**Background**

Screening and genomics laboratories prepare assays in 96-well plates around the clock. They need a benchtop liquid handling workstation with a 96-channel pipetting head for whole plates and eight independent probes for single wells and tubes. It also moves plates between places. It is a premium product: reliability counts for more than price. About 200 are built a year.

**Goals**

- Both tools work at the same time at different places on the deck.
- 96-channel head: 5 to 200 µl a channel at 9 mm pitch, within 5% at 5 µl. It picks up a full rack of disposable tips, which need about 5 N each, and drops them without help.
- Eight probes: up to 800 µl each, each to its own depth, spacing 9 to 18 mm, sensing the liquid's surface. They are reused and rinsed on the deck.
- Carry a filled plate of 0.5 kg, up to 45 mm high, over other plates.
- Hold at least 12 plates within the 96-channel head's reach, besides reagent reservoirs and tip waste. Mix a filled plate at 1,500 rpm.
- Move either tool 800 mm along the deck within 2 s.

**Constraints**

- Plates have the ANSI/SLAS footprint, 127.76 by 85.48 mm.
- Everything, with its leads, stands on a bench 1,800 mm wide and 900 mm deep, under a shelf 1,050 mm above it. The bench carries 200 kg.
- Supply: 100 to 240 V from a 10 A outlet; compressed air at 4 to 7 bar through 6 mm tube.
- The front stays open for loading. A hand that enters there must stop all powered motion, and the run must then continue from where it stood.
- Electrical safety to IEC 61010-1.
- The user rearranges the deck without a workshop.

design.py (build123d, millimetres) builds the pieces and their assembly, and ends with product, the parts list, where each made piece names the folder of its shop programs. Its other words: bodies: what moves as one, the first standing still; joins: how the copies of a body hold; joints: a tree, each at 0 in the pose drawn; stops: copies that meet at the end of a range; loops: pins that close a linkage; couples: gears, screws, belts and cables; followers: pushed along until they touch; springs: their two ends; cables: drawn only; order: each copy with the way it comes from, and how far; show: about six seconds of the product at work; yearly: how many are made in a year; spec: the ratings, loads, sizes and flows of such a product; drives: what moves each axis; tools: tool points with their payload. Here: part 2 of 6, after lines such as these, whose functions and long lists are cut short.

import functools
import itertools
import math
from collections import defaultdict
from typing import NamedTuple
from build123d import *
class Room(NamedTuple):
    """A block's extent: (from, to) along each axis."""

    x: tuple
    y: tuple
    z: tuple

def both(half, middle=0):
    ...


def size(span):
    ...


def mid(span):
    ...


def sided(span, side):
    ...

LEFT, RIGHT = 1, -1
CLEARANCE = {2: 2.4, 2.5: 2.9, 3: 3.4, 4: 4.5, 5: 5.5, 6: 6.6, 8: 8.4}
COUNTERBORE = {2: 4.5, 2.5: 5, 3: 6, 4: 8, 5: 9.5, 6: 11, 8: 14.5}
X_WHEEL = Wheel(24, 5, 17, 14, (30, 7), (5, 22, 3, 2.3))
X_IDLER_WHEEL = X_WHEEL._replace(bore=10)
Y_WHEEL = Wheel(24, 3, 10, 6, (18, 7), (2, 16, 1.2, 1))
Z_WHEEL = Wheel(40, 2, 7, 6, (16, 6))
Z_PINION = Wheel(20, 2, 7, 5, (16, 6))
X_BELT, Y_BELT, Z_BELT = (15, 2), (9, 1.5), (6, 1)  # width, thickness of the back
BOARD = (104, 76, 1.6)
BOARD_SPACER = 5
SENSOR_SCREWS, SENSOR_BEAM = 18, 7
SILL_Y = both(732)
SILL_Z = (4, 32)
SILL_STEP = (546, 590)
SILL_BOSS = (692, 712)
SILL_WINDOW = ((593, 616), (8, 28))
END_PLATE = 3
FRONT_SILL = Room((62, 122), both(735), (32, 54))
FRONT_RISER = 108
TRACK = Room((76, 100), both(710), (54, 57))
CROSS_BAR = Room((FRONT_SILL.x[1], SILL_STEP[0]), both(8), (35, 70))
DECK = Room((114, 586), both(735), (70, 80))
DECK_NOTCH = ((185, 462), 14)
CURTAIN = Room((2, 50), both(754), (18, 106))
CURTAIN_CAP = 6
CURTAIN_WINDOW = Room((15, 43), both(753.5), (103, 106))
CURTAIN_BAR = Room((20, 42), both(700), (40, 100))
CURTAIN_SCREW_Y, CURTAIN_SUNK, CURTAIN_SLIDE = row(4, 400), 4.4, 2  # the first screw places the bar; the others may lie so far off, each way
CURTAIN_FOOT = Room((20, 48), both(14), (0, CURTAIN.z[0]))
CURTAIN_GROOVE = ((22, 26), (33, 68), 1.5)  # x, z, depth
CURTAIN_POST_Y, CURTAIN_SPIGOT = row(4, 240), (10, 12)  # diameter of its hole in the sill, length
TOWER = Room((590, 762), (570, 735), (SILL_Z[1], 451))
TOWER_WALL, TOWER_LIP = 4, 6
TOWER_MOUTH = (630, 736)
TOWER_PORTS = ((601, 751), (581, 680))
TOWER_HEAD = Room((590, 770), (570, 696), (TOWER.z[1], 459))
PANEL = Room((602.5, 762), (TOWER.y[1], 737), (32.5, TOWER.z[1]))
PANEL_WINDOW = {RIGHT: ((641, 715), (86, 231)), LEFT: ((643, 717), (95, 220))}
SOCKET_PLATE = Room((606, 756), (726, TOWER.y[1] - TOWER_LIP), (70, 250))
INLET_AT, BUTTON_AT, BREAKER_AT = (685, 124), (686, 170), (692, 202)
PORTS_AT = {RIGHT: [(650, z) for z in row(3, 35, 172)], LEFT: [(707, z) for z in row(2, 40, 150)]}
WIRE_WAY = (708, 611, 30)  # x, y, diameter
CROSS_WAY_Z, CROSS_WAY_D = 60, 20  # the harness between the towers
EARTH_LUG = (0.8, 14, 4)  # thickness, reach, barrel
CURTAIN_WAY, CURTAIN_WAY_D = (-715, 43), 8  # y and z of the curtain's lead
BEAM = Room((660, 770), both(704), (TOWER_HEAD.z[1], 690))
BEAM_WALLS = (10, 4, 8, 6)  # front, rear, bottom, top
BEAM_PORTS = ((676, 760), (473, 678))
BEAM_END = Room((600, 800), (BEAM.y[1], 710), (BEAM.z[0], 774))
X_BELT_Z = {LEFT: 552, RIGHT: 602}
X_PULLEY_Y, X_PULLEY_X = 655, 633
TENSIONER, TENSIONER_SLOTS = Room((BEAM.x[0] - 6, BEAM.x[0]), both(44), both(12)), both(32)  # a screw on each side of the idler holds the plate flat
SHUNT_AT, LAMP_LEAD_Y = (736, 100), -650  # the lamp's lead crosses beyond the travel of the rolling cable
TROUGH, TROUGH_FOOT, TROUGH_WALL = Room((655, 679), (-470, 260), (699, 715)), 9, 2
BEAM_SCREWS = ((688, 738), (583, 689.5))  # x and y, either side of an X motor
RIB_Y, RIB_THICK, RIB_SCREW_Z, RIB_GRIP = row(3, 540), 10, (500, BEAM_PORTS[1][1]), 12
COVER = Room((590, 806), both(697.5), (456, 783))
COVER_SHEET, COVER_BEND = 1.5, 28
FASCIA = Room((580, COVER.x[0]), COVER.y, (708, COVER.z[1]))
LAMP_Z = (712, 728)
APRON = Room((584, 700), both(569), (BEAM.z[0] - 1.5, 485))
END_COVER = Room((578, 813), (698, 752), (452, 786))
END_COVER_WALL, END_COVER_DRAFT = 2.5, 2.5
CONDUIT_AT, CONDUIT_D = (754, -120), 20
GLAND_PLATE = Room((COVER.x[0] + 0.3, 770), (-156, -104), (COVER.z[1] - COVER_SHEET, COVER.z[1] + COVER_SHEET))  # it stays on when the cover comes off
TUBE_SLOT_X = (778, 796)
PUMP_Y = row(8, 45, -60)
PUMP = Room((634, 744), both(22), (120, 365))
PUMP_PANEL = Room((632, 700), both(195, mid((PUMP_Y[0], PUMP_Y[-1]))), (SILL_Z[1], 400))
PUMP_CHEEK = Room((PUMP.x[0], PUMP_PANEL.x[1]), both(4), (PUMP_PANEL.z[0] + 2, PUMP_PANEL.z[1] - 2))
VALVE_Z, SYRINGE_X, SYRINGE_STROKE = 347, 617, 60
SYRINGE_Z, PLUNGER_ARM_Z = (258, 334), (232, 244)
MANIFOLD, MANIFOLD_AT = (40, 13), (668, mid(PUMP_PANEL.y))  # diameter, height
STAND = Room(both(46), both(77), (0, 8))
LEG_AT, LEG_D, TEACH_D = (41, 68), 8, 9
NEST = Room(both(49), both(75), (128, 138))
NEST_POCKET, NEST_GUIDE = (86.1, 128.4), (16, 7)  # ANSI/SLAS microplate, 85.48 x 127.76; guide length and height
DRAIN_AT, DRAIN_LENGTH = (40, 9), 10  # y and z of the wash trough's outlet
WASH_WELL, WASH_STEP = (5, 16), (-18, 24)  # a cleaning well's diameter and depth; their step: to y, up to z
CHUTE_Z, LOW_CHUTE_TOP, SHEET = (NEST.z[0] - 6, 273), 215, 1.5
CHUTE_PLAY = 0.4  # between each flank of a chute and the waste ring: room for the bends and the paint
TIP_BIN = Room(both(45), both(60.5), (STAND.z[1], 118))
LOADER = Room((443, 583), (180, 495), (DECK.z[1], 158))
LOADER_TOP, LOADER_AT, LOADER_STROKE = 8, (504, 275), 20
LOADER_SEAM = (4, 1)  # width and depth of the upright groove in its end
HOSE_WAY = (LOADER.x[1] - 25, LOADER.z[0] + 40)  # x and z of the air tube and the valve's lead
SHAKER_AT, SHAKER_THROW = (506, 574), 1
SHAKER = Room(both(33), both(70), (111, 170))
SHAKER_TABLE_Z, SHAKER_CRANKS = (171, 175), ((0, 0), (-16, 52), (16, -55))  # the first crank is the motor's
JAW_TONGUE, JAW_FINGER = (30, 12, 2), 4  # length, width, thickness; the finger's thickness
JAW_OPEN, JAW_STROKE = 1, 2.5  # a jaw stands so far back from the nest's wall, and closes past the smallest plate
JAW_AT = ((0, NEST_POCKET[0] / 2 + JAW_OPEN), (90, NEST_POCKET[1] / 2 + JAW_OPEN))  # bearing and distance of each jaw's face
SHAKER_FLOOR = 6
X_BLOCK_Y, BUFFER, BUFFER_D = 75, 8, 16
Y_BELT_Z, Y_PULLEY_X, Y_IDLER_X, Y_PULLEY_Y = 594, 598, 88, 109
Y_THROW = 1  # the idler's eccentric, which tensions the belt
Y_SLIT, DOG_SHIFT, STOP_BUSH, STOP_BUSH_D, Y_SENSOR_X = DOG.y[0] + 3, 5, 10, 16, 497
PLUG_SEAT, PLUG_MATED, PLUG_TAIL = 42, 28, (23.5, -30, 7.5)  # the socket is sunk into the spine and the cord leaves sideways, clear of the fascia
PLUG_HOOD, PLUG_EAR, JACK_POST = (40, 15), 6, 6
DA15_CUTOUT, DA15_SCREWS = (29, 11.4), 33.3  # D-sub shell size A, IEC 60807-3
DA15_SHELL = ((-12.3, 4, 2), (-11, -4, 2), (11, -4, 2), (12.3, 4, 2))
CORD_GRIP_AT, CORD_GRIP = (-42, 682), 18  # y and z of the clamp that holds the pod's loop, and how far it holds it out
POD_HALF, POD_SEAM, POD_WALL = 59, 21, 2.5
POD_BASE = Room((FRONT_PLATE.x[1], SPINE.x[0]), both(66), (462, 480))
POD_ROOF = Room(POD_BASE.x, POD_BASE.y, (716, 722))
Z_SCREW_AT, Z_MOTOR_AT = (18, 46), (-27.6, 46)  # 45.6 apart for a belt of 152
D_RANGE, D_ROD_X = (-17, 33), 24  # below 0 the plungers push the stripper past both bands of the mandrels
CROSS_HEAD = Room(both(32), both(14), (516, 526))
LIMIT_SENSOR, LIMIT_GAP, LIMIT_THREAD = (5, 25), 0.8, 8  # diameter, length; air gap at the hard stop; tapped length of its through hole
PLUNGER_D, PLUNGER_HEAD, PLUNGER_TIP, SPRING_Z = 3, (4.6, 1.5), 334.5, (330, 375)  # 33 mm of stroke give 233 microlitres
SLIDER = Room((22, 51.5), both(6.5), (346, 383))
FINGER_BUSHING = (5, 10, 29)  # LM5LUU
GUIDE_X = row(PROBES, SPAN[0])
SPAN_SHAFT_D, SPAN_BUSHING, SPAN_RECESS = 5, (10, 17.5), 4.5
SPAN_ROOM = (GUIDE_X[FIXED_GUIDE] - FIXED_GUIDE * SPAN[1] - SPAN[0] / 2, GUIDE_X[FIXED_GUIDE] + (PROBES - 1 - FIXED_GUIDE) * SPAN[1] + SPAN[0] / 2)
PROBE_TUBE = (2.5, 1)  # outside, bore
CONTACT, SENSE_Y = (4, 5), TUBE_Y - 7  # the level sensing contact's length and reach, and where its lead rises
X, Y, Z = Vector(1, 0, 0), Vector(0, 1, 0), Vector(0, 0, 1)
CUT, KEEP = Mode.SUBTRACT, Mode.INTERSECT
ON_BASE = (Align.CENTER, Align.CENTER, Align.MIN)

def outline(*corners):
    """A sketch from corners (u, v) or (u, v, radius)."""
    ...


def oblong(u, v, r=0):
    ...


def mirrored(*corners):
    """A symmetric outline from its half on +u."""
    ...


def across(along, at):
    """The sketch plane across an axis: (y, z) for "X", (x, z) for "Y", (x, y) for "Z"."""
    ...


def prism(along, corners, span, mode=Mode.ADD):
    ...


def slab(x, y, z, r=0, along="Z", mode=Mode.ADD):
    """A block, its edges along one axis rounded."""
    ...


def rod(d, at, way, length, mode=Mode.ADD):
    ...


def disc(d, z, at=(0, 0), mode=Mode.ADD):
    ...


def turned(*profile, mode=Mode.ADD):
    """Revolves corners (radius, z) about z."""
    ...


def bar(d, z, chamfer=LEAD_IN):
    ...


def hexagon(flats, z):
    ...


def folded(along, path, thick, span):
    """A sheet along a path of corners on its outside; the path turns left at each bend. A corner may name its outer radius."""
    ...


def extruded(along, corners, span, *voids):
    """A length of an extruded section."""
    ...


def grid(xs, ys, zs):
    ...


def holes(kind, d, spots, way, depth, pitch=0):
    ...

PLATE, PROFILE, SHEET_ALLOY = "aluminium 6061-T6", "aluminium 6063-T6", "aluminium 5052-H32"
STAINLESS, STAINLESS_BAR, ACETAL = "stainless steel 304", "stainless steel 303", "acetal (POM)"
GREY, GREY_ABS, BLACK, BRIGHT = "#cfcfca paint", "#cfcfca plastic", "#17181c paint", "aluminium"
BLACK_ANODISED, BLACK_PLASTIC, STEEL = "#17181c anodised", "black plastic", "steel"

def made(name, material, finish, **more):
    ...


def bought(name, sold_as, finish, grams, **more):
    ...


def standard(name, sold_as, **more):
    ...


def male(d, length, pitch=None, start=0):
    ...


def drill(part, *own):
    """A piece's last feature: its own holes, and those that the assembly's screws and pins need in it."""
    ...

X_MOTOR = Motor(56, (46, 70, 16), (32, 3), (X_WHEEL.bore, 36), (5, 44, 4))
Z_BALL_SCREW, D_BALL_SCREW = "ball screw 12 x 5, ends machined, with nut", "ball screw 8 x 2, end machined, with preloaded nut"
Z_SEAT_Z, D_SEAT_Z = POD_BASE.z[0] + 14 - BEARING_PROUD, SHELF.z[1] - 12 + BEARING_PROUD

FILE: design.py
@bought("Z ball screw", Z_BALL_SCREW, STEEL, 220, **male(8, 20.5, 1, 14))
def make_z_ball_screw():
    top = POD_ROOF.z[0] - Z_SEAT_Z
    with BuildPart() as p:
        bar(8, (-20.5, 1))
        disc(11, (0, 4.5))
        disc(12, (4.5, top - 1))
        disc(8, (top - 1, top + 1))
        bar(6, (top, top + 22))
        slab((2.5, 4), both(4), (top + 7, top + 22), mode=CUT)
    return p.part


@bought("Z ball nut", Z_BALL_SCREW, STEEL, 110)
def make_z_ball_nut():
    with BuildPart() as p:
        disc(38, (0, 8))
        slab(both(14), both(20), (0, 8), mode=KEEP)
        bar(21.97, (-22, 1))
        disc(12.05, (-22, 8), mode=CUT)
        drill(p)
    return p.part


@bought("D ball screw", D_BALL_SCREW, STEEL, 35, **male(6, -12, 0.75, -20))
def make_d_ball_screw():
    with BuildPart() as p:
        bar(8, (CROSS_HEAD.z[0] + D_RANGE[0] - 6 - D_SEAT_Z, 0))
        disc(6, (0, 20))
        bar(5, (19, 32))
    return p.part


@bought("D ball nut", D_BALL_SCREW, STEEL, 35)
def make_d_ball_nut():
    with BuildPart() as p:
        disc(28, (0, 5))
        slab(both(9), both(20), (0, 5), mode=KEEP)
        bar(14.97, (-16, 1))
        disc(8.05, (-16, 5), mode=CUT)
        drill(p)
    return p.part


@bought("D coupling", "bellows coupling 16 x 22, clamp hubs for 5 mm", BRIGHT, 9)
def make_d_coupling():
    with BuildPart() as p:
        turned((2.5, 0), (8, 0), (8, 7), (6.5, 7), (6.5, 15), (8, 15), (8, 22), (2.5, 22))
    return p.part


def pulley(wheel, hub=True):
    top = wheel.width + 2
    with BuildPart() as p:
        disc(2 * wheel.r, (1, top - 1))
        with PolarLocations(wheel.r, wheel.teeth), Locations((0, 0, 1)):
            Cylinder(0.3 * wheel.pitch, wheel.width, align=ON_BASE, mode=CUT)
        for z in (0, top - 1):
            disc(2 * wheel.r + wheel.pitch + 1, (z, z + 1))
        if hub:
            disc(wheel.hub[0], (top, top + wheel.hub[1]))
        else:
            disc(wheel.bore + 4.5, (0, 1), mode=CUT)
        disc(wheel.bore + (0.02 if hub else 2.05), (0, wheel.length), mode=CUT)
        if hub and wheel.key:
            slab(both(wheel.key[0] / 2), (-wheel.bore / 2 - wheel.key[3], 0), (0, wheel.length), mode=CUT)
        drill(p)
    return p.part


def idler_axle(wheel, bore, foot, throw=0):
    top = wheel.width + 2
    with BuildPart() as p:
        disc(wheel.bore + 2, (1, top + 0.05))
        disc(wheel.bore + 5, (top + 0.05, top + foot))
        disc(CLEARANCE[bore], (0, top + foot), (0, throw), CUT)
    return p.part


X_IDLER, Y_IDLER = "toothed idler HTD 5M-24-15 on sealed ball bearings", "toothed idler HTD 3M-24-9 on sealed ball bearings, eccentric axle"


@bought("X pulley", "timing pulley HTD 5M-24-15, bore 14 H7 with keyway 5 P9 and two set screws", BRIGHT, 58)
def make_x_pulley():
    return pulley(X_WHEEL)


@bought("X idler", X_IDLER, BRIGHT, 55)
def make_x_idler():
    return pulley(X_IDLER_WHEEL, False)


@bought("X idler axle", X_IDLER, STEEL, 14)
def make_x_idler_axle():
    return idler_axle(X_IDLER_WHEEL, 5, 2)


@bought("Y pulley", "timing pulley HTD 3M-24-9, bore 6 H7 with keyway 2 P9 and two set screws", BRIGHT, 16)
def make_y_pulley():
    return pulley(Y_WHEEL)


@bought("Y idler", Y_IDLER, BRIGHT, 14)
def make_y_idler():
    return pulley(Y_WHEEL, False)


@bought("Y idler axle", Y_IDLER, STEEL, 4)
def make_y_idler_axle():
    return idler_axle(Y_WHEEL, 4, 1, Y_THROW)


@bought("Z pulley", "timing pulley GT2-40-6, bore 6", BRIGHT, 13)
def make_z_pulley():
    return pulley(Z_WHEEL)


@bought("Z motor pulley", "timing pulley GT2-20-6, bore 5", BRIGHT, 5)
def make_z_motor_pulley():
    return pulley(Z_PINION)


# Belts are drawn closed and without teeth; the X and Y belts are cut to length, and their ends meet in the clamp
def belt(a, b, distance, section):
    """A belt round two pulleys along x."""
    rise = (a.r - b.r) / distance
    run = math.sqrt(1 - rise**2)

    def loop(extra):
        p, q = a.r + extra, b.r + extra
        ends = [(p * rise, p * run), (p * rise, -p * run), (distance + q * rise, -q * run), (distance + q * rise, q * run)]
        return Face(Wire([Edge.make_three_point_arc(ends[0], (-p, 0), ends[1]), Edge.make_line(ends[1], ends[2]),
                          Edge.make_three_point_arc(ends[2], (distance + q, 0), ends[3]), Edge.make_line(ends[3], ends[0])]))

    with BuildPart() as p:
        extrude(loop(section[1]), amount=section[0] / 2, both=True)
        extrude(loop(0), amount=section[0], both=True, mode=CUT)
    return p.part


@bought("X belt", "timing belt HTD 5M-15, steel cord, cut 2740 long", "black rubber", 170, material="rubber")
def make_x_belt():
    return belt(X_WHEEL, X_WHEEL, 2 * X_PULLEY_Y, X_BELT)


@bought("Y belt", "timing belt HTD 3M-9, steel cord, cut 1092 long", "black rubber", 24, material="rubber")
def make_y_belt():
    return belt(Y_WHEEL, Y_WHEEL, Y_PULLEY_X - Y_IDLER_X, Y_BELT)


@bought("Z belt", "timing belt GT2-6, 152 long", "black rubber", 2, material="rubber")
def make_z_belt():
    return belt(Z_WHEEL, Z_PINION, Z_SCREW_AT[0] - Z_MOTOR_AT[0], Z_BELT)


BEARINGS = {"608": (8, 12.5, 22, 7), "708": (8, 12.5, 22, 7), "706": (6, 9, 17, 6), "686": (6, 8.2, 13, 5)}


def ring(kind, outer):
    bore, race, outside, width = BEARINGS[kind]
    a, b, c = race / 2 + 0.02, outside / 2, (race + outside) / 4
    with BuildPart() as p:
        if outer:
            turned((a, 0.3), (c, 0.3), (c, 0), (b, 0), (b, width), (c, width), (c, width - 0.3), (a, width - 0.3))
        else:
            turned(*oblong((bore / 2, race / 2), (0, width)))
    return p.part


@standard("Roller", "BEARING 608")
def make_roller():
    return ring("608", True)


@standard("Roller inner ring", "BEARING 608")
def make_roller_inner_ring():
    return ring("608", False)


@bought("Z bearing", "angular contact ball bearing 708, 8 x 22 x 7", STEEL, 8)
def make_z_bearing():
    return ring("708", True)


@bought("Z bearing inner ring", "angular contact ball bearing 708, 8 x 22 x 7", STEEL, 4)
def make_z_bearing_inner_ring():
    return ring("708", False)


@bought("D bearing", "angular contact ball bearing 706, 6 x 17 x 6", STEEL, 4)
def make_d_bearing():
    return ring("706", True)


@bought("D bearing inner ring", "angular contact ball bearing 706, 6 x 17 x 6", STEEL, 2)
def make_d_bearing_inner_ring():
    return ring("706", False)


@standard("Top bearing", "BEARING 686")
def make_top_bearing():
    return ring("686", True)


@standard("Top bearing inner ring", "BEARING 686")
def make_top_bearing_inner_ring():
    return ring("686", False)


@standard("Y bearing", "BEARING 686")
def make_y_bearing():
    return ring("686", True)


@standard("Y bearing inner ring", "BEARING 686")
def make_y_bearing_inner_ring():
    return ring("686", False)


@bought("Z lock nut", "precision lock nut M8 x 1, 13 across", STEEL, 3, threads=[{"male": False, "d": 8, "pitch": 1, "from": [0, 0, 0], "to": [0, 0, 6]}])
def make_z_lock_nut():
    with BuildPart() as p:
        turned(*oblong((4, 6.2), (0, 2)))
        hexagon(13, (2, 6))
        disc(8, (0, 6), mode=CUT)
    return p.part


@bought("D lock nut", "precision lock nut M6 x 0.75 with collar, 10 across", STEEL, 2, threads=[{"male": False, "d": 6, "pitch": 0.75, "from": [0, 0, 0], "to": [0, 0, 7.5]}])
def make_d_lock_nut():
    with BuildPart() as p:  # the collar lifts the flats out of the retainer
        disc(9, (0, 3.5))
        hexagon(10, (3.5, 7.5))
        disc(6, (0, 7.5), mode=CUT)
    return p.part


def bushing(bore, outside, length, play=0.03):
    with BuildPart() as p:
        bar(outside, (0, length))
        disc(bore + play, (0, length), mode=CUT)
    return p.part


@bought("Ball bushing", "linear ball bushing LM8UU", STEEL, 13)
def make_ball_bushing():
    return bushing(8, 15, 24)


@bought("Finger bushing", "long linear ball bushing LM5LUU", STEEL, 10)
def make_finger_bushing():
    return bushing(*FINGER_BUSHING, 0.01)


SPAN_SPLINE = "miniature ball spline 5 x 158, ends tapped M3, with preloaded nuts 10 x 17.5"  # its grooves are left off


@bought("Span bushing", SPAN_SPLINE, STEEL, 6)
def make_span_bushing():
    return bushing(SPAN_SHAFT_D, *SPAN_BUSHING, 0.01)


def shaft(d, length):
    with BuildPart() as p:
        bar(d, (0, length))
        drill(p)
    return p.part


@bought("D rod", "hardened ground shaft 8 h6 x 87, ends tapped M4", STEEL, 32)
def make_d_rod():
    return shaft(8, CROSS_HEAD.z[0] - POD_BASE.z[0] + D_RANGE[1])


@bought("Span shaft", SPAN_SPLINE, STEEL, 23)
def make_span_shaft():
    return shaft(SPAN_SHAFT_D, size(SPAN_ROOM) + 2 * SPAN_RECESS)


@bought("Finger rod", "hardened ground shaft 5 h6 x 103, ends tapped M3", STEEL, 15)
def make_finger_rod():
    return shaft(5, 2 * SLIDER.x[1])


@bought("Probe contact", "crimp sleeve for a 2.5 mm tube, with a screened lead, gilt", "brass", 0.2)
def make_probe_contact():
    length, reach = CONTACT
    with BuildPart() as p:
        disc(PROBE_TUBE[0] + 1, (-length, 0))
        rod(1.8, (0, 0, -length / 2), -Y, reach)
        disc(PROBE_TUBE[0] - 0.02, (-length, 0), mode=CUT)
    return p.part


@standard("Dowel", "ISO2338 4x10")
def make_dowel():
    with BuildPart() as p:
        bar(4, (0, 10), 0.4)
    return p.part


@bought("Earth stud", "self-clinching stud M4 x 16 with a low head and ribbed collar, stainless, for a plain 4.0 hole", "stainless steel", 1.5, threads=[{"male": True, "d": 4, "pitch": 0.7, "from": [0, 0, 2], "to": [0, 0, 16]}])
def make_earth_stud():
    with BuildPart() as p:  # its ribs sink into the sheet, whose metal flows into the groove behind them; both are drawn as a tight collar
        turned((0, -0.5), (2.6, -0.5), (2.9, 0), (2.04, 0), (2.04, 1.5), (2, 1.8), (2, 15.5), (1.5, 16), (0, 16))
    return p.part


@bought("Earth washer", "toothed lock washer DIN 6798 A 4.3, stainless", "stainless steel", 0.2)
def make_earth_washer():
    with BuildPart() as p:  # its teeth are left off
        turned(*oblong((2.15, 4), (0, 0.5)))
    return p.part


@bought("Earth lug", "crimp ring terminal M4, tinned copper", "steel", 0.8)
def make_earth_lug():
    thick, reach, barrel = EARTH_LUG
    with BuildPart() as p:
        disc(8, (0, thick))
        slab((0, reach / 2 + 1), both(1.8), (0, thick))
        rod(barrel, (reach / 2, 0, barrel / 2 + 0.1), X, reach / 2)
        disc(4.3, (0, thick), mode=CUT)
    return p.part


@standard("Earth nut", "ISO4032 M4")
def make_earth_nut():
    with BuildPart() as p:
        hexagon(7, (0, 3.2))
        disc(4, (0, 3.2), mode=CUT)
    return p.part


@standard("Plunger seal", "ORING 3x1", material="rubber FKM")
def make_plunger_seal():
    with BuildPart() as p:
        Torus(PLUNGER_D / 2 + 0.5, 0.5)
    return p.part


def studded(d, length, *head):
    with BuildPart() as p:
        turned((0, -length), (d / 2, -length), (d / 2, 0), *head, (0, head[-1][1]))
    return p.part


@bought("Buffer", "polyurethane buffer 16 x 8, 95 Shore A, with M4 stud", "black rubber", 4, **male(4, 8))
def make_buffer():
    return studded(4, 8, (BUFFER_D / 2, 0), (BUFFER_D / 2, BUFFER, 1))


@bought("Stop bush", "polyurethane stop bush 16 x 10, 95 Shore A, with 8 mm steel sleeve", "black rubber", 4)
def make_stop_bush():
    with BuildPart() as p:
        turned(*oblong((CLEARANCE[4] / 2, STOP_BUSH_D / 2), (0, STOP_BUSH)))
    return p.part


@bought("Rear foot", "levelling foot 30 x 4, M8", "black rubber", 18, **male(8, 12))
def make_rear_foot():
    return studded(8, 12, (15, 0), (15, SILL_Z[0]))


@bought("Front foot", "levelling foot 36 x 32, M8", "black rubber", 50, **male(8, 12))
def make_front_foot():
    return studded(8, 12, (7, 0), (7, 22), (18, 26), (18, FRONT_SILL.z[0]))


@bought("Thumb screw", "knurled screw DIN 464 M4 x 16", "stainless steel", 8, **male(4, 16))
def make_thumb_screw():
    return studded(4, 16, (4, 0), (4, 6), (8, 6), (8, 9.5, 0.6))


@bought("Beam gland", "conduit gland M20 for 20 mm conduit", BLACK_PLASTIC, 14, **male(20, 8, 1.5))
def make_beam_gland():
    with BuildPart() as p:
        turned((8, -8), (10, -8), (10, 0), (13, 0), (13, 8), (12, 12), (10.2, 12), (10.2, 2), (8, 2))
    return p.part


@bought("Gland nut", "lock nut M20 x 1.5", BLACK_PLASTIC, 3, threads=[{"male": False, "d": 20, "pitch": 1.5, "from": [0, 0, 0], "to": [0, 0, 4]}])
def make_gland_nut():
    with BuildPart() as p:
        hexagon(24, (0, 4))
        disc(20, (0, 4), mode=CUT)
    return p.part


@bought("Conduit fitting", "straight conduit fitting M20 for 20 mm conduit", BLACK_PLASTIC, 20, **male(20, 12, 1.5))
def make_conduit_fitting():
    with BuildPart() as p:
        turned((8, -12), (10, -12), (10, 0), (12, 0), (12, 6), (13.5, 6), (13.5, 42, 1), (10.2, 42), (10.2, 8), (8, 8))
    return p.part


@bought("Cord grip", "cable clamp for 4 to 6 mm, on a post with M4 stud", BLACK_PLASTIC, 4, **male(4, 8))
def make_cord_grip():
    with BuildPart() as p:
        add(studded(4, 8, (4, 0), (4, CORD_GRIP - 7), (5.5, CORD_GRIP - 5), (5.5, CORD_GRIP + 6, 1)))
        rod(6.2, (0, -6, CORD_GRIP), Y, 12, CUT)
    return p.part


@bought("Tube tie", "push-mount cable tie for a 4 mm hole, nylon", "white plastic", 0.2, material="PA6")
def make_tube_tie():  # its strap is left off
    with BuildPart() as p:
        turned((0, -6), (1.3, -6), (2.3, -2.6), (2.3, -2.05), (1.95, -2.05), (1.95, 0), (3.5, 0), (3.5, 3, 1.5), (0, 3))
        slab(both(0.7), both(3), (-6, 0), mode=CUT)  # the barb's two halves spring together
    return p.part


@bought("Hose nipple", "sealed hose nipple M5 for 4 mm tube, PP", "white plastic", 0.5, material="PP", **male(5, 8))
def make_hose_nipple():
    with BuildPart() as p:
        turned((1, -8), (2.5, -8), (2.5, 0), (4, 0), (4, 3), (1.5, 3), (1.5, 7), (1.8, 7), (1.4, DRAIN_LENGTH), (1, DRAIN_LENGTH))
    return p.part


@bought("Manifold", "nine-port manifold, PEEK, 1/4-28 ports with fittings", "#b9ab92 plastic", 30)
def make_manifold():
    with BuildPart() as p:
        bar(MANIFOLD[0], (0, MANIFOLD[1]), 0.5)
        drill(p)
    return p.part


@bought("Home sensor", "slotted photocell 5 to 24 V, 5 mm gap", BLACK_PLASTIC, 3)
def make_home_sensor():
    with BuildPart() as p:
        slab((0, 18), both(4), (0, 13))
        slab((10, 18), both(13), (0, 3))
        slab((0, 10), both(4), both(2.5, SENSOR_BEAM), mode=CUT)
        drill(p)
    return p.part


@bought("Limit sensor", "inductive proximity switch M5 x 0.5 x 25, 24 V, 1.5 mm on steel and aluminium, axial lead", "stainless steel", 4, **male(5, LIMIT_SENSOR[1], 0.5))
def make_limit_sensor():
    d, length = LIMIT_SENSOR
    with BuildPart() as p:  # its face is at z = 0
        bar(d, (-length, 0))
    return p.part


@bought("Sensor nut", "lock nut M5 x 0.5, 7 across flats", "stainless steel", 0.4, threads=[{"male": False, "d": 5, "pitch": 0.5, "from": [0, 0, 0], "to": [0, 0, 2.5]}])
def make_sensor_nut():
    with BuildPart() as p:
        hexagon(7, (0, 2.5))
        disc(LIMIT_SENSOR[0], (0, 2.5), mode=CUT)
    return p.part


@bought("Board spacer", "nylon spacer 6 x 3.4 x 5", "white plastic", 0.2, material="PA6")
def make_board_spacer():
    with BuildPart() as p:
        turned(*oblong((CLEARANCE[3] / 2, 3), (0, BOARD_SPACER)))
    return p.part


def grommet(hole, bore):
    """A rubber bush for a wall; its flange lies on z = 0."""
    with BuildPart() as p:
        turned((bore / 2, -TOWER_WALL), (hole / 2 - 0.3, -TOWER_WALL), (hole / 2 + 0.15, 1 - TOWER_WALL), (hole / 2 + 0.15, 0), (hole / 2 + 1.5, 0), (hole / 2 + 1.5, 1.5), (bore / 2, 1.5))
    return p.part


@bought("Harness grommet", "push-in grommet for a 20 mm hole, bore 17", "black rubber", 0.8, material="rubber EPDM")
def make_harness_grommet():
    return grommet(CROSS_WAY_D, 17)


@bought("Lead grommet", "push-in grommet for an 8 mm hole, bore 5.5", "black rubber", 0.2, material="rubber EPDM")
def make_lead_grommet():
    return grommet(CURTAIN_WAY_D, 5.5)


@bought("Riser grommet", "push-in grommet for a 30 mm hole, bore 27", "black rubber", 1.2, material="rubber EPDM")
def make_riser_grommet():
    return grommet(WIRE_WAY[2], 27)


def case(length, width, height, ear=8):
    """A unit with a mounting ear at each end."""
    with BuildPart() as p:
        slab(both(length / 2 - ear), both(width / 2), (0, height), 2)
        slab(both(length / 2), both(width / 2), (0, 2))
        drill(p)
    return p.part


MOTOR_SUPPLY, DRIVE_SUPPLY, LOGIC_SUPPLY, SHUNT = (220, 62, 31), (220, 70, 41), (109, 52, 34), (94, 41, 35)
RELAY, CONTACTOR, FUSES, TERMINALS = (116, 23, 90), (74, 45, 60), (100, 20, 30), (66, 20, 18)
REGULATOR, AIR_VALVE = (70, 40, 45), (110, 18, 26)


@bought("Motor supply", "power supply 100-240 V to 48 V 7.3 A 350 W, fanless", BRIGHT, 680)
def make_motor_supply():
    return case(*MOTOR_SUPPLY)


@bought("Drive supply", "power supply 100-240 V to 24 V 21 A 500 W, fanless", BRIGHT, 950)
def make_drive_supply():
    return case(*DRIVE_SUPPLY)


@bought("Logic supply", "power supply 100-240 V to 24 V 2.5 A 60 W, limited power (class 2)", BLACK_PLASTIC, 300)
def make_logic_supply():
    return case(*LOGIC_SUPPLY)


@bought("Shunt regulator", "shunt regulator for a 48 V servo rail, 53 V, 5 ohm 50 W, 500 W peak", BRIGHT, 200)
def make_shunt_regulator():
    return case(*SHUNT)


@bought("Safety relay", "monitored safety relay 24 V, two instant contacts and two delayed by 0.15 s, 6 A", "yellow plastic", 190)
def make_safety_relay():
    return case(*RELAY)


@bought("Contactor", "contactor 250 V 16 A, two poles and mirror contact, coil 24 V 2 W", "#8a8c90 plastic", 230)
def make_contactor():
    return case(*CONTACTOR)


@bought("Fuse block", "fused distribution block, eight ways, 80 V DC, with fuses", BLACK_PLASTIC, 70)
def make_fuse_block():
    return case(*FUSES)


@bought("Terminal block", "plug-in terminal block, 16 poles, 8 A", "green plastic", 30)
def make_terminal_block():
    return case(*TERMINALS)


@bought("Air regulator", "air regulator with filter, 0 to 8 bar", BLACK_PLASTIC, 160)
def make_air_regulator():
    return case(*REGULATOR)


@bought("Air valve", "5/3 double-solenoid valve, spring-centred to exhaust, 24 V 2 W, ports below", BRIGHT, 110)
def make_air_valve():
    return case(*AIR_VALVE)


SHAKER_UNIT = "orbital shaker with brushless servo motor 24 V 15 W, orbit 2 mm, 1800 rpm, CAN ports, a separate 24 V 40 mA logic input and an edge lock of two sprung 25 N jaws; it parks in one place"


@bought("Shaker drive", SHAKER_UNIT, "#d8d8d4 plastic", 650)
def make_shaker_drive():
    end, top = SHAKER.y[1], SHAKER.z[1]
    with BuildPart() as p:
        slab(*SHAKER, 3)
        slab((4, 29), (end, end + 4), (114, 144), 2, "Y")
        for x in (-8, -19):
            rod(7, (x, end, 126), -Y, 6, CUT)
        for at in SHAKER_CRANKS:
            disc(10.05, (top - 12, top), at, CUT)
        drill(p)
    return p.part


@bought("Shaker crank", SHAKER_UNIT, STEEL, 9)
def make_shaker_crank():
    with BuildPart() as p:
        disc(10, (SHAKER.z[1] - 11.95, SHAKER_TABLE_Z[0] - 0.05))
        disc(6, (SHAKER.z[1], SHAKER_TABLE_Z[1] - 0.05), (SHAKER_THROW, 0))
    return p.part


@bought("Shaker table", SHAKER_UNIT, BLACK_ANODISED, 95)
def make_shaker_table():
    with BuildPart() as p:
        slab(SHAKER.x, SHAKER.y, SHAKER_TABLE_Z, 3)
        for at in SHAKER_CRANKS:
            disc(6.05, SHAKER_TABLE_Z, at, CUT)
        for place in jaw_places():
            add(place * jaw_way(), mode=CUT)
        drill(p)
    return p.part


def jaw_places():
    return [Rot(0, 0, bearing) * Pos(reach, 0, 0) for bearing, reach in JAW_AT]


def jaw_slide(play=0, stroke=0):
    """A jaw's tongue, with the head that limits its stroke, and the foot of its finger."""
    length, wide, thick = JAW_TONGUE
    z, half = both(thick / 2 + play, mid(SHAKER_TABLE_Z)), wide / 2 + play
    slab((-length, JAW_FINGER), both(half), z)
    slab((-length - stroke, 5 - length), both(half + 2), z)
    slab((-stroke - play, JAW_FINGER + play), both(half), (z[0], SHAKER_TABLE_Z[1]))


def jaw_way():
    with BuildPart() as p:
        jaw_slide(0.05, JAW_STROKE)
    return p.part


@bought("Shaker jaw", SHAKER_UNIT, "stainless steel", 12)
def make_shaker_jaw():
    low = SHAKER_TABLE_Z[1]
    top = low + SHAKER_FLOOR + NEST_GUIDE[1]
    with BuildPart() as p:  # its spring presses the plate against the far guides; the unit draws it back while the table is parked
        jaw_slide()
        prism("Y", [(0, low), (JAW_FINGER, low), (JAW_FINGER, top), (1, top), (0, top - 2)], both(JAW_TONGUE[1] / 2))
    return p.part


@bought("Tip bin", "waste tub 90 x 121 x 110, PP", BLACK_PLASTIC, 70, material="PP")
def make_tip_bin():
    (x, y, (low, top)), wall = TIP_BIN, 1.5
    with BuildPart() as p:
        slab(*TIP_BIN, 8)
        slab(both(x[1] - wall), both(y[1] - wall), (low + wall, top), 8 - wall, mode=CUT)
    return p.part


@bought("Wash pump", "peristaltic wash pump 24 V 10 W with CAN port and a separate 24 V 40 mA logic input", BLACK_PLASTIC, 420)
def make_wash_pump():
    with BuildPart() as p:
        slab(both(36), both(58), (0, 96), 3)
        rod(40, (0, 58, 60), Y, 12)
        drill(p)
    return p.part


INLET_BODY, BREAKER_BODY, PORT_BODY = (28, 48), (20, 34), (11, 20)


@bought("Mains inlet", "IEC 60320 C14 inlet 250 V 10 A with switch, filter and two fuses", BLACK_PLASTIC, 75)
def make_mains_inlet():
    with BuildPart() as p:
        prism("Z", mirrored((14, -36, 3), (25, 0, 8), (14, 36, 3)), (0, 3))
        slab(both(INLET_BODY[0] / 2 - 0.2), both(INLET_BODY[1] / 2 - 0.2), (-32, 5), 2)
        prism("Z", mirrored((12, -22), (12, -10), (7, -5)), (-12, 5), CUT)
        for x, y in ((-7, -15), (7, -15), (0, -11)):
            slab(both(1, x), both(2, y), (-12, 2))
        prism("X", [(8, 5), (21, 5), (21, 7.5)], both(9))
        drill(p)
    return p.part


@bought("Breaker", "two-pole thermal circuit breaker 250 V 10 A", BLACK_PLASTIC, 40)
def make_breaker():
    with BuildPart() as p:
        slab(both(20), both(20), (0, 3), 3)
        slab(both(BREAKER_BODY[0] / 2 - 0.2), both(BREAKER_BODY[1] / 2 - 0.2), (-30, 0), 2)
        prism("X", [(-13, 3), (13, 3), (13, 8)], both(8))
        drill(p)
    return p.part


@bought("Stop button", "latching stop button 24 V, two break contacts, M12", "red plastic", 10, **male(12, 14, 0.75))
def make_stop_button():
    return studded(12, 14, (8, 0), (8, 7, 2))


@bought("Data socket", "D-sub socket DE-9", BLACK_PLASTIC, 7)
def make_data_socket():
    with BuildPart() as p:
        slab(both(6.25), both(15.4), (0, 1), 1)
        prism("Z", [(-4, -8.2, 2), (4, -7, 2), (4, 7, 2), (-4, 8.2, 2)], (1, 7))
        slab(both(PORT_BODY[0] / 2 - 0.2), both(PORT_BODY[1] / 2 - 0.2), (-9, 0), 1.5)
        drill(p)
    return p.part


@bought("Data plug", "D-sub plug DE-9 with hood", BLACK_PLASTIC, 18)
def make_data_plug():
    with BuildPart() as p:
        prism("X", mirrored((9, 1), (9, 8), (15.5, 8), (15.5, 20), (6, 40, 3)), both(7.5))
        prism("Z", [(-4, -8.2, 2), (4, -7, 2), (4, 7, 2), (-4, 8.2, 2)], (1, 7), CUT)
    return p.part


AIR_COUPLING = ((3, -14), (6, -14), (6, 0), (9, 0), (9, 5), (6.5, 5), (6.5, 18), (3, 18))


@bought("Air coupling", "push-in bulkhead coupling M12 for 6 mm tube", BLACK_PLASTIC, 12, **male(12, 14, 1))
def make_air_coupling():
    with BuildPart() as p:
        turned(*AIR_COUPLING)
    return p.part


@bought("Spare outlet", "self-sealing push-in bulkhead coupling M12 for 6 mm tube, 10 bar: shut until a tube is pushed in", BLACK_PLASTIC, 14, **male(12, 14, 1))
def make_spare_outlet():
    with BuildPart() as p:
        turned(*AIR_COUPLING)
        disc(6, (-4, 2))  # its poppet, on its seat
    return p.part


POD_CONNECTOR = "D-sub DA-15, 7.5 A a contact"


@bought("Pod socket", f"{POD_CONNECTOR}: panel socket", STEEL, 8)
def make_pod_socket():
    with BuildPart() as p:
        slab((0, 1), both(19.6), both(6.25), 1, "X")
        prism("X", DA15_SHELL, (1, 7))
        slab((-9, 0), both(DA15_CUTOUT[0] / 2 - 0.2), both(DA15_CUTOUT[1] / 2 - 0.2), 3, "X")
        drill(p)
    return p.part


@bought("Jack post", "D-sub jack post M3, 5 across flats, 6 high", STEEL, 1, **male(3, 4))
def make_jack_post():
    with BuildPart() as p:
        hexagon(5, (0, JACK_POST))
        disc(3, (-4, 0))
        drill(p)
    return p.part


@bought("Pod plug", f"{POD_CONNECTOR}: plug in a low side-entry hood with cord clamp", BLACK_PLASTIC, 25)
def make_pod_plug():
    (wide, high), seat, skin = PLUG_HOOD, 1 + JACK_POST, POD_HALF - PLUG_SEAT
    with BuildPart() as p:
        slab((1, seat), both(13.5), both(5), 2.5, "X")
        prism("X", DA15_SHELL, (1, seat), CUT)
        slab((seat, seat + PLUG_EAR), both(wide / 2), both(high / 2), 3, "X")
        slab((seat, PLUG_MATED), both(13), both(high / 2), 2, "X")
        slab((skin + 1, PLUG_MATED), both(13), (-high / 2, 12), 2, "Y")
        rod(7.5, PLUG_TAIL, Y, 18)
        drill(p)
    return p.part


@bought("Curtain bar", "diffuse-reflective light curtain 24 V, 1400 long, two OSSD outputs", BLACK_PLASTIC, 1600)
def make_curtain_bar():
    with BuildPart() as p:
        slab(*CURTAIN_BAR, 2, "Y")
        drill(p)
    return p.part

@bought("Status lamp", "LED light bar 24 V 10 W, green and amber, 1380 long", "#d9a7b0 plastic", 190)
def make_status_lamp():
    with BuildPart() as p:
        slab((FASCIA.x[0], FASCIA.x[0] + 6), both(690), (LAMP_Z[0] + 0.2, LAMP_Z[1] - 0.2))
    return p.part


SYRINGE_PUMP = "syringe pump 24 V 1.5 A with CAN ports and a separate 24 V 40 mA logic input, 60 mm stroke, stepper, encoder, three-port valve and 1000 uL glass syringe"


@bought("Pump", SYRINGE_PUMP, BLACK, 950, threads=[{"male": False, "d": 6.35, "pitch": 0.907, "from": [SYRINGE_X, 0, SYRINGE_Z[1]], "to": [SYRINGE_X, 0, SYRINGE_Z[1] + 6]}])
def make_pump():
    with BuildPart() as p:
        slab(*PUMP, 2, "X")
        slab((SYRINGE_X - 11, PUMP.x[0]), both(13), both(VALVE_Z - SYRINGE_Z[1], VALVE_Z), 3, "X")
        disc(6.35, (SYRINGE_Z[1], SYRINGE_Z[1] + 6), (SYRINGE_X, 0), CUT)
        slab((PUMP.x[0], PUMP.x[0] + 14), both(5.05), (PLUNGER_ARM_Z[0] - SYRINGE_STROKE, PLUNGER_ARM_Z[1]), mode=CUT)
        slab((PUMP.x[0] + 6, PUMP.x[0] + 14.05), both(9.05), (PLUNGER_ARM_Z[0] - SYRINGE_STROKE, PLUNGER_ARM_Z[1]), mode=CUT)
        drill(p)
    return p.part


@bought("Pump plunger", SYRINGE_PUMP, "stainless steel", 30)
def make_pump_plunger():
    with BuildPart() as p:
        slab((SYRINGE_X - 6, PUMP.x[0] + 14), both(5), PLUNGER_ARM_Z)
        slab((PUMP.x[0] + 6.05, PUMP.x[0] + 14), both(9), PLUNGER_ARM_Z)
        disc(3, (PLUNGER_ARM_Z[1], SYRINGE_Z[1] - 10), (SYRINGE_X, 0))
        disc(4.6, (SYRINGE_Z[1] - 10, SYRINGE_Z[1] - 5), (SYRINGE_X, 0))
    return p.part


@bought("Syringe", SYRINGE_PUMP, "clear", 12, material="glass", **male(6.35, 6, 0.907))
def make_syringe():
    with BuildPart() as p:
        turned((0.5, -6), (3.175, -6), (3.175, 0), (5, 0), (5, size(SYRINGE_Z)), (2.32, size(SYRINGE_Z)), (2.32, 4), (0.5, 4))
    return p.part


LOADER_DRIVE = "guided compact air cylinder, bore 50, stroke 20, 7 bar"
LOADER_CYLINDER = Room(both(32), both(58), (-56, 0))


@bought("Loader cylinder", LOADER_DRIVE, BRIGHT, 900)
def make_loader_cylinder():
    with BuildPart() as p:
        slab(*LOADER_CYLINDER, 4)
        disc(50, (-44, -14), mode=CUT)
        disc(20.05, (-14, 0), mode=CUT)
        for y in both(42):
            disc(12.05, (-50, 0), (0, y), CUT)
        drill(p)
    return p.part


@bought("Loader ram", LOADER_DRIVE, STEEL, 420)
def make_loader_ram():
    with BuildPart() as p:
        disc(49.95, (-44, -14 - LOADER_STROKE))
        disc(20, (-40, 2))
        for y in both(42):
            disc(12, (-48, 2), (0, y))
        slab(both(15), both(52), (2, LOADER_TOP + 1), 4)
        drill(p)
    return p.part


# ================================================================ base
@made("Rear sill", PROFILE, GREY)
def make_rear_sill():
    (low, top), (a, b), back, web = SILL_Z, SILL_STEP, TOWER.x[1], SILL_WINDOW[0][1]
    under = top - 6
    section = [(a, low, 1), (b + 2, low), (b + 2, under, 1), (web, under, 1), (web, low), (web + 4, low), (web + 4, under, 1), (SILL_BOSS[0], under, 1), (SILL_BOSS[0], low),
               (SILL_BOSS[1], low), (SILL_BOSS[1], under, 1), (back - 4, under, 1), (back - 4, low), (back, low), (back, top), (b, top), (b, DECK.z[0], 1), (a, DECK.z[0], 1)]
    with BuildPart() as p:
        extruded("Y", section, SILL_Y, oblong((a + 5, b - 4), (low + 4, DECK.z[0] - 13), 3))
        drill(p)
    return p.part


@made("Sill end", SHEET_ALLOY, GREY)
def make_sill_end():
    (low, top), (a, b) = SILL_Z, SILL_STEP
    with BuildPart() as p:
        prism("Y", [(a, low, 2), (TOWER.x[1], low, 1), (TOWER.x[1], top), (b, top), (b, DECK.z[0]), (a, DECK.z[0], 2)], both(END_PLATE / 2))
        prism("Y", oblong(*SILL_WINDOW, 1), both(END_PLATE), CUT)
        drill(p)
    return p.part


@made("Front sill", PROFILE, GREY)
def make_front_sill():
    (a, b), (low, top) = FRONT_SILL.x, FRONT_SILL.z
    with BuildPart() as p:
        extruded("Y", [(a, low, 5), (b, low, 5), (b, DECK.z[0]), (FRONT_RISER, DECK.z[0], 1), (FRONT_RISER, top, 1), (a, top, 1)], FRONT_SILL.y)
        drill(p)
    return p.part


@made("Cross bar", PLATE, BLACK_ANODISED)
def make_cross_bar():
    with BuildPart() as p:
        slab(*CROSS_BAR)
        drill(p)
    return p.part


@made("Track", STAINLESS, "stainless steel")
def make_track():
    with BuildPart() as p:
        slab(*TRACK)
        drill(p)
    return p.part


@made("Deck", PLATE, BRIGHT)
def make_deck():
    (a, b), deep = DECK_NOTCH
    with BuildPart() as p:
        slab(*DECK, 3)
        for side in (LEFT, RIGHT):
            slab((a, b), sided((DECK.y[1] - deep, DECK.y[1] + deep), side), DECK.z, 8, mode=CUT)
        drill(p)
    return p.part


def curtain_outline():
    (a, b), (low, top) = CURTAIN.x, CURTAIN.z
    return [(b, low, 1), (b, top, 1), (a + 7, top, 4), (a - 2, 68, 90), (a + 9, low, 8)]


def curtain_slots(width):
    """The slots for the light curtain's far screws, or for their heads."""
    return [oblong(both(width / 2 + CURTAIN_SLIDE, y), both(width / 2, mid(CURTAIN_BAR.z)), width / 2 - 0.05) for y in CURTAIN_SCREW_Y[1:]]


@made("Curtain housing", PROFILE, GREY)
def make_curtain_housing():
    (a, b), (low, top), (left, right) = CURTAIN.x, CURTAIN.z, CURTAIN_WINDOW.x
    seat, back = CURTAIN_WINDOW.z[0], CURTAIN_BAR.x[1]
    inside = [(left - 0.2, top), (left - 0.2, seat), (left + 3, seat), (left + 3, seat - 2), (left - 3, seat - 2, 1), (a + 7.5, 87, 1), (left + 1, 87, 2), (left + 1, 73, 2), (a + 4, 73, 1),
              (a + 4, 64), (a + 11, low + 13, 2), (back, low + 13, 1), (back, seat - 2), (right - 3, seat - 2), (right - 3, seat), (right + 0.2, seat), (right + 0.2, top)]
    outer = curtain_outline()
    with BuildPart() as p:
        extruded("Y", [*outer[:2], *inside[::-1], *outer[2:]], CURTAIN.y)
        for width, floor in ((COUNTERBORE[4], b - CURTAIN_SUNK), (CLEARANCE[4], back)):  # the heads are sunk: the bridges' legs pass 2 behind this wall
            for slot in curtain_slots(width):
                prism("X", slot, (floor, b), CUT)
        drill(p)
    return p.part


@made("Curtain cap", PLATE, GREY)
def make_curtain_cap():
    x, z, deep = CURTAIN_GROOVE
    with BuildPart() as p:
        prism("Y", curtain_outline(), both(CURTAIN_CAP / 2))
        for side in (LEFT, RIGHT):  # the same cap fits both ends
            prism("Y", oblong(x, z, 1.9), sided((CURTAIN_CAP / 2 - deep, CURTAIN_CAP), side), CUT)
        drill(p)
    return p.part


@made("Curtain window", "acrylic", "#2a2224 plastic")
def make_curtain_window():
    with BuildPart() as p:
        slab(*CURTAIN_WINDOW)
    return p.part


@made("Curtain foot", ACETAL, BLACK_PLASTIC)
def make_curtain_foot():
    with BuildPart() as p:
        slab(*CURTAIN_FOOT, 4)
        drill(p)
    return p.part


@made("Curtain spacer", PLATE, BRIGHT, threads=[{"male": True, "d": 5, "pitch": 0.8, "from": [0, 0, -1.5], "to": [0, 0, -7]}])
def make_curtain_spacer():
    gap, r, end = FRONT_SILL.x[0] - CURTAIN.x[1], CURTAIN_SPIGOT[0] / 2 - 0.05, FRONT_SILL.x[0] - CURTAIN.x[1] + CURTAIN_SPIGOT[1]
    with BuildPart() as p:  # its stud goes into the housing, its spigot into the sill
        turned((0, -7), (2, -7), (2.5, -6.5), (2.5, -1.5), (2, -1.5), (2, 0), (7, 0), (7, gap), (r, gap), (r, end - 0.8), (r - 0.8, end), (0, end))
    return p.part


# ================================================================ towers
def tower(side):
    (a, b), (inner, outer), w, lip = TOWER.x, TOWER.y, TOWER_WALL, TOWER.y[1] - TOWER_LIP
    (front, rear), (near, far) = [(v - 7, v + 7) for v in TOWER_PORTS[0]], [(v - 7, v + 7) for v in TOWER_PORTS[1]]
    section = [(TOWER_MOUTH[0], outer), (PANEL.x[0] - 0.5, outer), (PANEL.x[0] - 0.5, PANEL.y[1]), (a, PANEL.y[1], 10), (a, inner, 10), (b, inner, 3), (b, outer), (TOWER_MOUTH[1], outer),
               (TOWER_MOUTH[1], lip), (b - w, lip, 1), (b - w, far[1]), (rear[0], far[1], 3), (rear[0], far[0], 3), (b - w, far[0]), (b - w, near[1]), (rear[0], near[1], 3),
               (rear[0], inner + w), (front[1], inner + w), (front[1], near[1], 3), (a + w, near[1]), (a + w, far[0]), (front[1], far[0], 3), (front[1], far[1], 3), (a + w, far[1]),
               (a + w, lip, 4), (TOWER_MOUTH[0], lip)]
    with BuildPart() as p:
        extruded("Z", [(c[0], side * c[1], *c[2:]) for c in section], TOWER.z)
        drill(p, holes("drill", CROSS_WAY_D, [(mid(TOWER.x), side * inner, CROSS_WAY_Z)], side * Y, w))  # the harness between the towers
    return p.part


@made("Left tower", PROFILE, GREY)
def make_left_tower():
    return tower(LEFT)


@made("Right tower", PROFILE, GREY)
def make_right_tower():
    return tower(RIGHT)


def tower_head(side):
    with BuildPart() as p:
        slab(TOWER_HEAD.x, sided(TOWER_HEAD.y, side), TOWER_HEAD.z, 8)
        disc(WIRE_WAY[2], TOWER_HEAD.z, (WIRE_WAY[0], side * WIRE_WAY[1]), CUT)
        drill(p)
    return p.part


@made("Left tower head", PLATE, GREY)
def make_left_tower_head():
    return tower_head(LEFT)


@made("Right tower head", PLATE, GREY)
def make_right_tower_head():
    return tower_head(RIGHT)


def tower_panel(side):
    with BuildPart() as p:
        slab(PANEL.x, sided(PANEL.y, side), PANEL.z, 1.5, "Y")
        prism("Y", oblong(*PANEL_WINDOW[side], 3), sided(PANEL.y, side), CUT)
        drill(p)
    return p.part


@made("Left tower panel", SHEET_ALLOY, GREY)
def make_left_tower_panel():
    return tower_panel(LEFT)


@made("Right tower panel", SHEET_ALLOY, GREY)
def make_right_tower_panel():
    return tower_panel(RIGHT)


def socket_plate(side, *more):
    span = sided(SOCKET_PLATE.y, side)
    with BuildPart() as p:
        slab(SOCKET_PLATE.x, span, SOCKET_PLATE.z, 3, "Y")
        for (x, z), (wide, high) in [*((at, PORT_BODY) for at in PORTS_AT[side]), *more]:
            prism("Y", oblong(both(wide / 2, x), both(high / 2, z), 1), span, CUT)
        drill(p)
    return p.part


@made("Air plate", SHEET_ALLOY, GREY)
def make_air_plate():
    return socket_plate(LEFT)


@made("Power plate", SHEET_ALLOY, GREY)
def make_power_plate():
    return socket_plate(RIGHT, (INLET_AT, INLET_BODY), (BREAKER_AT, BREAKER_BODY))


# ================================================================ rear beam
def x_motor_at(side):
    return Vector(BEAM.x[0] + BEAM_WALLS[0], side * X_PULLEY_Y, X_BELT_Z[side])


@made("Beam", PROFILE, BLACK_ANODISED)
def make_beam():
    (a, b), (low, top), (front, rear, bottom, roof) = BEAM.x, BEAM.z, BEAM_WALLS
    (p0, p1), (q0, q1) = BEAM_PORTS
    void = [(p0 + 6, low + bottom), (p1 - 6, low + bottom), (p1 - 6, q0 + 6, 3), (b - rear, q0 + 6), (b - rear, q1 - 6), (p1 - 6, q1 - 6, 3), (p1 - 6, top - roof),
            (p0 + 6, top - roof), (p0 + 6, q1 - 6, 3), (a + front, q1 - 6), (a + front, q0 + 6), (p0 + 6, q0 + 6, 3)]
    with BuildPart() as p:
        extruded("Y", oblong(BEAM.x, BEAM.z, 1), BEAM.y, void)
        own = []
        for side in (LEFT, RIGHT):
            motor = x_motor_at(side)
            own += holes("drill", X_MOTOR.pilot[0], [motor - X * front], X, front)
            own += holes("drill", X_MOTOR.d + 4, [(b, motor.Y, motor.Z)], -X, rear)
            own += holes("drill", WIRE_WAY[2], [(WIRE_WAY[0], side * WIRE_WAY[1], low)], Z, bottom)
            own += holes("drill", WIRE_WAY[2], [(WIRE_WAY[0], side * WIRE_WAY[1], top)], -Z, roof)
            own += holes("drill", COUNTERBORE[6], grid(BEAM_SCREWS[0], sided(BEAM_SCREWS[1], side), top), -Z, roof)  # for the key
        drill(p, own)
    return p.part


def beam_end(side):
    (a, b), (low, top) = BEAM_END.x, BEAM_END.z
    with BuildPart() as p:
        prism("Y", [(a, low, 6), (b, low, 6), (b, top - 20, 12), (a, top - 20, 12)], sided(BEAM_END.y, side))
        prism("Y", oblong((690, 775), (505, 660), 12), sided(BEAM_END.y, side), CUT)
        drill(p)
    return p.part


@made("Left beam end", PLATE, BLACK_ANODISED)
def make_left_beam_end():
    return beam_end(LEFT)


@made("Right beam end", PLATE, BLACK_ANODISED)
def make_right_beam_end():
    return beam_end(RIGHT)


@made("Cover boss", "ABS", GREY_ABS)
def make_cover_boss():
    with BuildPart() as p:
        bar(18, (0, END_COVER.y[1] - END_COVER_WALL - BEAM_END.y[1]), 0.5)
        drill(p)
    return p.part


@made("Cover rib", PLATE, BLACK_ANODISED)
def make_cover_rib():
    top, back, post = COVER.z[1] - COVER_SHEET, COVER.x[1] - COVER_SHEET, BEAM.x[1]
    front = COVER.x[0]
    with BuildPart() as p:
        prism("Y", [(post, 480), (back, 480, 4), (back, top, COVER_BEND), (front, top), (front, FASCIA.z[0] + 22), (front + 14, FASCIA.z[0] + 22, 4), (front + 14, top - 20, 8), (post, top - 20, 12)], both(RIB_THICK / 2))
        for z in RIB_SCREW_Z:
            slab((post + RIB_GRIP, back + 10), both(RIB_THICK), both(5.5, z), 1.5, "Y", CUT)
        drill(p)
    return p.part


@made("Beam cover", SHEET_ALLOY, GREY)
def make_beam_cover():
    (a, b), (low, top) = COVER.x, COVER.z
    with BuildPart() as p:
        folded("Y", [(TOWER_HEAD.x[1] + 2, low), (b, low), (b, top, COVER_BEND), (a + 0.3, top)], COVER_SHEET, COVER.y)
        # Both notches are open to the front, so that the cover draws off past the gland and the tubes
        slab((a - 10, GLAND_PLATE.x[1] + 0.5), (GLAND_PLATE.y[0] - 0.5, GLAND_PLATE.y[1] + 0.5), (top - 2, top), 4, mode=CUT)
        slab((BEAM.x[1] - 10, TUBE_SLOT_X[1]), both(16, CONDUIT_AT[1]), (low, low + 2), 4, mode=CUT)
        drill(p)
    return p.part


@made("Gland plate", SHEET_ALLOY, GREY)
def make_gland_plate():
    with BuildPart() as p:
        slab(*GLAND_PLATE, 4)
        disc(CONDUIT_D + 0.4, GLAND_PLATE.z, CONDUIT_AT, CUT)
        drill(p)
    return p.part


@made("Fascia", PROFILE, GREY)
def make_fascia():
    (a, b), (low, top) = FASCIA.x, FASCIA.z
    section = [(a, low, 1), (b, low, 1), (b, top), (a, top, 7), (a, LAMP_Z[1]), (a + 6, LAMP_Z[1]), (a + 6, LAMP_Z[0]), (a, LAMP_Z[0])]
    with BuildPart() as p:
        extruded("Y", section, FASCIA.y)
        drill(p, holes("drill", 6, [(a + 6, LAMP_LEAD_Y, mid(LAMP_Z))], X, b - a - 6))
    return p.part


@made("Apron", SHEET_ALLOY, GREY)
def make_apron():
    (a, b), (low, top) = APRON.x, APRON.z
    with BuildPart() as p:
        folded("Y", [(a, top), (a, low), (b, low)], SHEET, APRON.y)
        drill(p)
    return p.part


@made("Tensioner", PLATE, BRIGHT)
def make_tensioner():
    with BuildPart() as p:
        slab(*TENSIONER, 4, "X")
        for y in TENSIONER_SLOTS:
            prism("X", oblong(both(6, y), both(CLEARANCE[5] / 2), 2.7), TENSIONER.x, CUT)
        drill(p)
    return p.part


@made("Cable trough", PROFILE, BLACK_ANODISED)
def make_cable_trough():
    (a, b), (low, top), w = TROUGH.x, TROUGH.z, TROUGH_WALL
    section = [(a, low, 1), (b - TROUGH_FOOT, low, 1), (b - TROUGH_FOOT, BEAM.z[1]), (b, BEAM.z[1]), (b, top), (b - w, top), (b - w, low + w, 0.5), (a + w, low + w, 0.5), (a + w, top), (a, top)]
    with BuildPart() as p:  # the left bridge's flat cable rolls in it; the bridges' flags pass under it
        extruded("Y", section, TROUGH.y)
        drill(p)
    return p.part


@made("Pump panel", SHEET_ALLOY, GREY)
def make_pump_panel():
    (a, b), (low, top) = PUMP_PANEL.x, PUMP_PANEL.z
    with BuildPart() as p:
        folded("Y", [(b, top), (a, top), (a, low), (b, low)], PUMP.x[0] - a, PUMP_PANEL.y)
        for y in PUMP_Y:
            prism("X", oblong(both(14, y), (PLUNGER_ARM_Z[0] - SYRINGE_STROKE - 6, PUMP.z[1] - 3), 3), (a, PUMP.x[0]), CUT)
        drill(p)
    return p.part


@made("Pump cheek", PLATE, GREY)
def make_pump_cheek():
    with BuildPart() as p:
        slab(*PUMP_CHEEK, 3, "Y")
        drill(p, holes("drill", CROSS_WAY_D, [(mid(TOWER.x), PUMP_CHEEK.y[1], CROSS_WAY_Z)], -Y, size(PUMP_CHEEK.y)))
    return p.part


def board():
    with BuildPart() as p:
        slab(both(BOARD[0] / 2), both(BOARD[1] / 2), (0, BOARD[2]))
        drill(p)
    return p.part


@made("Main board", "FR4", "green")
def make_main_board():
    return board()


@made("Servo board", "FR4", "green")
def make_servo_board():
    return board()


@made("Probe board", "FR4", "green")
def make_probe_board():
    return board()


# ================================================================ positioners
@made("Stand base", PLATE, BLACK_ANODISED)
def make_stand_base():
    with BuildPart() as p:
        slab(*STAND, 4)
        drill(p)
    return p.part


@made("Stand leg", PLATE, BLACK_ANODISED, threads=[{"male": True, "d": 4, "pitch": 0.7, "from": [0, 0, -1.5], "to": [0, 0, -7]}])
def make_stand_leg():
    length, r = NEST.z[0] - STAND.z[1], LEG_D / 2
    with BuildPart() as p:
        turned((0, -7), (1.5, -7), (2, -6.5), (2, -1.5), (1.5, -1.5), (1.5, 0), (r, 0), (r, length), (0, length))
        drill(p)
    return p.part


def nest_lead_in():
    """The sloped mouth of a nest: its outline at the foot of the slope, and its depth."""
    return oblong(both(NEST_POCKET[0] / 2), both(NEST_POCKET[1] / 2), 2), 2


def nest(floor, top):
    reach, high = NEST_GUIDE
    mouth, slope = nest_lead_in()
    slab(NEST.x, NEST.y, (floor, top + high), 4)
    prism("Z", mouth, (top, top + high), CUT)
    slab(both(NEST_POCKET[0] / 2 - reach), both(90), (top, top + high), mode=CUT)
    slab(both(60), both(NEST_POCKET[1] / 2 - reach), (top, top + high), mode=CUT)
    wide = oblong(both(NEST_POCKET[0] / 2 + slope), both(NEST_POCKET[1] / 2 + slope), 2 + slope)
    loft([across("Z", top + high - slope) * outline(*mouth), across("Z", top + high) * outline(*wide)], mode=CUT)


@made("Nest", PLATE, "#33343b anodised")
def make_nest():
    with BuildPart() as p:
        nest(*NEST.z)
        drill(p, holes("ream", TEACH_D, [(0, 0, NEST.z[1])], -Z, size(NEST.z)))
    return p.part


@made("Teach button", STAINLESS_BAR, "stainless steel")
def make_teach_button():
    with BuildPart() as p:
        bar(TEACH_D + 0.03, NEST.z)
    return p.part


@made("Wash trough", "PP", BLACK_PLASTIC)
def make_wash_trough():
    (d, deep), (step, brim), half, top = WASH_WELL, WASH_STEP, GUIDE_X[-1] + 5.5, 28
    inner = DRAIN_AT[0] - 10
    with BuildPart() as p:  # the probes empty into the basin, then flush in their wells, which overflow into it
        slab(both(half + 4), both(DRAIN_AT[0]), (0, top), 4)
        slab(both(half + 1), both(inner + 1), (brim, top), 7, mode=CUT)
        slab(both(half), (step, inner), (6, brim), 6, mode=CUT)
        drill(p, holes("blind", d, grid(GUIDE_X, mid((step, -inner)), brim), -Z, deep))
    return p.part


@made("Waste ring", PLATE, BLACK_ANODISED)
def make_waste_ring():
    with BuildPart() as p:
        slab(NEST.x, NEST.y, NEST.z, 2)
        slab(both(38), both(58), NEST.z, 10, mode=CUT)
        drill(p)
    return p.part


def chute(top):
    a, b = NEST.x[1] + CHUTE_PLAY + SHEET, NEST.y[1] + SHEET
    with BuildPart() as p:
        folded("Z", [(a, 0.2), (a, b), (-a, b), (-a, 0.2)], SHEET, (CHUTE_Z[0], top))
        drill(p)
    return p.part


@made("Waste chute", SHEET_ALLOY, BLACK)
def make_waste_chute():
    return chute(CHUTE_Z[1])


@made("Low chute", SHEET_ALLOY, BLACK)
def make_low_chute():
    return chute(LOW_CHUTE_TOP)


@made("Waste shield", SHEET_ALLOY, BLACK)
def make_waste_shield():
    with BuildPart() as p:
        prism("Y", [(-82, 67, 4), (60, 67, 4), (60, LOW_CHUTE_TOP, 4), (NEST.x[0], LOW_CHUTE_TOP), (NEST.x[0], 195), (-82, 195, 4)], (NEST.y[1] + SHEET, NEST.y[1] + 2 * SHEET))
        drill(p)
    return p.part


@made("Loader end", PLATE, GREY)
def make_loader_end():
    with BuildPart() as p:
        slab((LOADER.x[0] + SHEET, LOADER.x[1] - SHEET), both(5), LOADER.z)
        slab(both(LOADER_SEAM[0] / 2, mid(LOADER.x)), both(LOADER_SEAM[1], -5), LOADER.z, mode=CUT)
        drill(p, holes("drill", CROSS_WAY_D, [(HOSE_WAY[0], 5, HOSE_WAY[1])], -Y, 10))
    return p.part


@made("Loader side", SHEET_ALLOY, GREY)
def make_loader_side():
    with BuildPart() as p:
        slab(both(SHEET / 2), LOADER.y, (LOADER.z[0] + 0.5, LOADER.z[1]))
        drill(p)
    return p.part
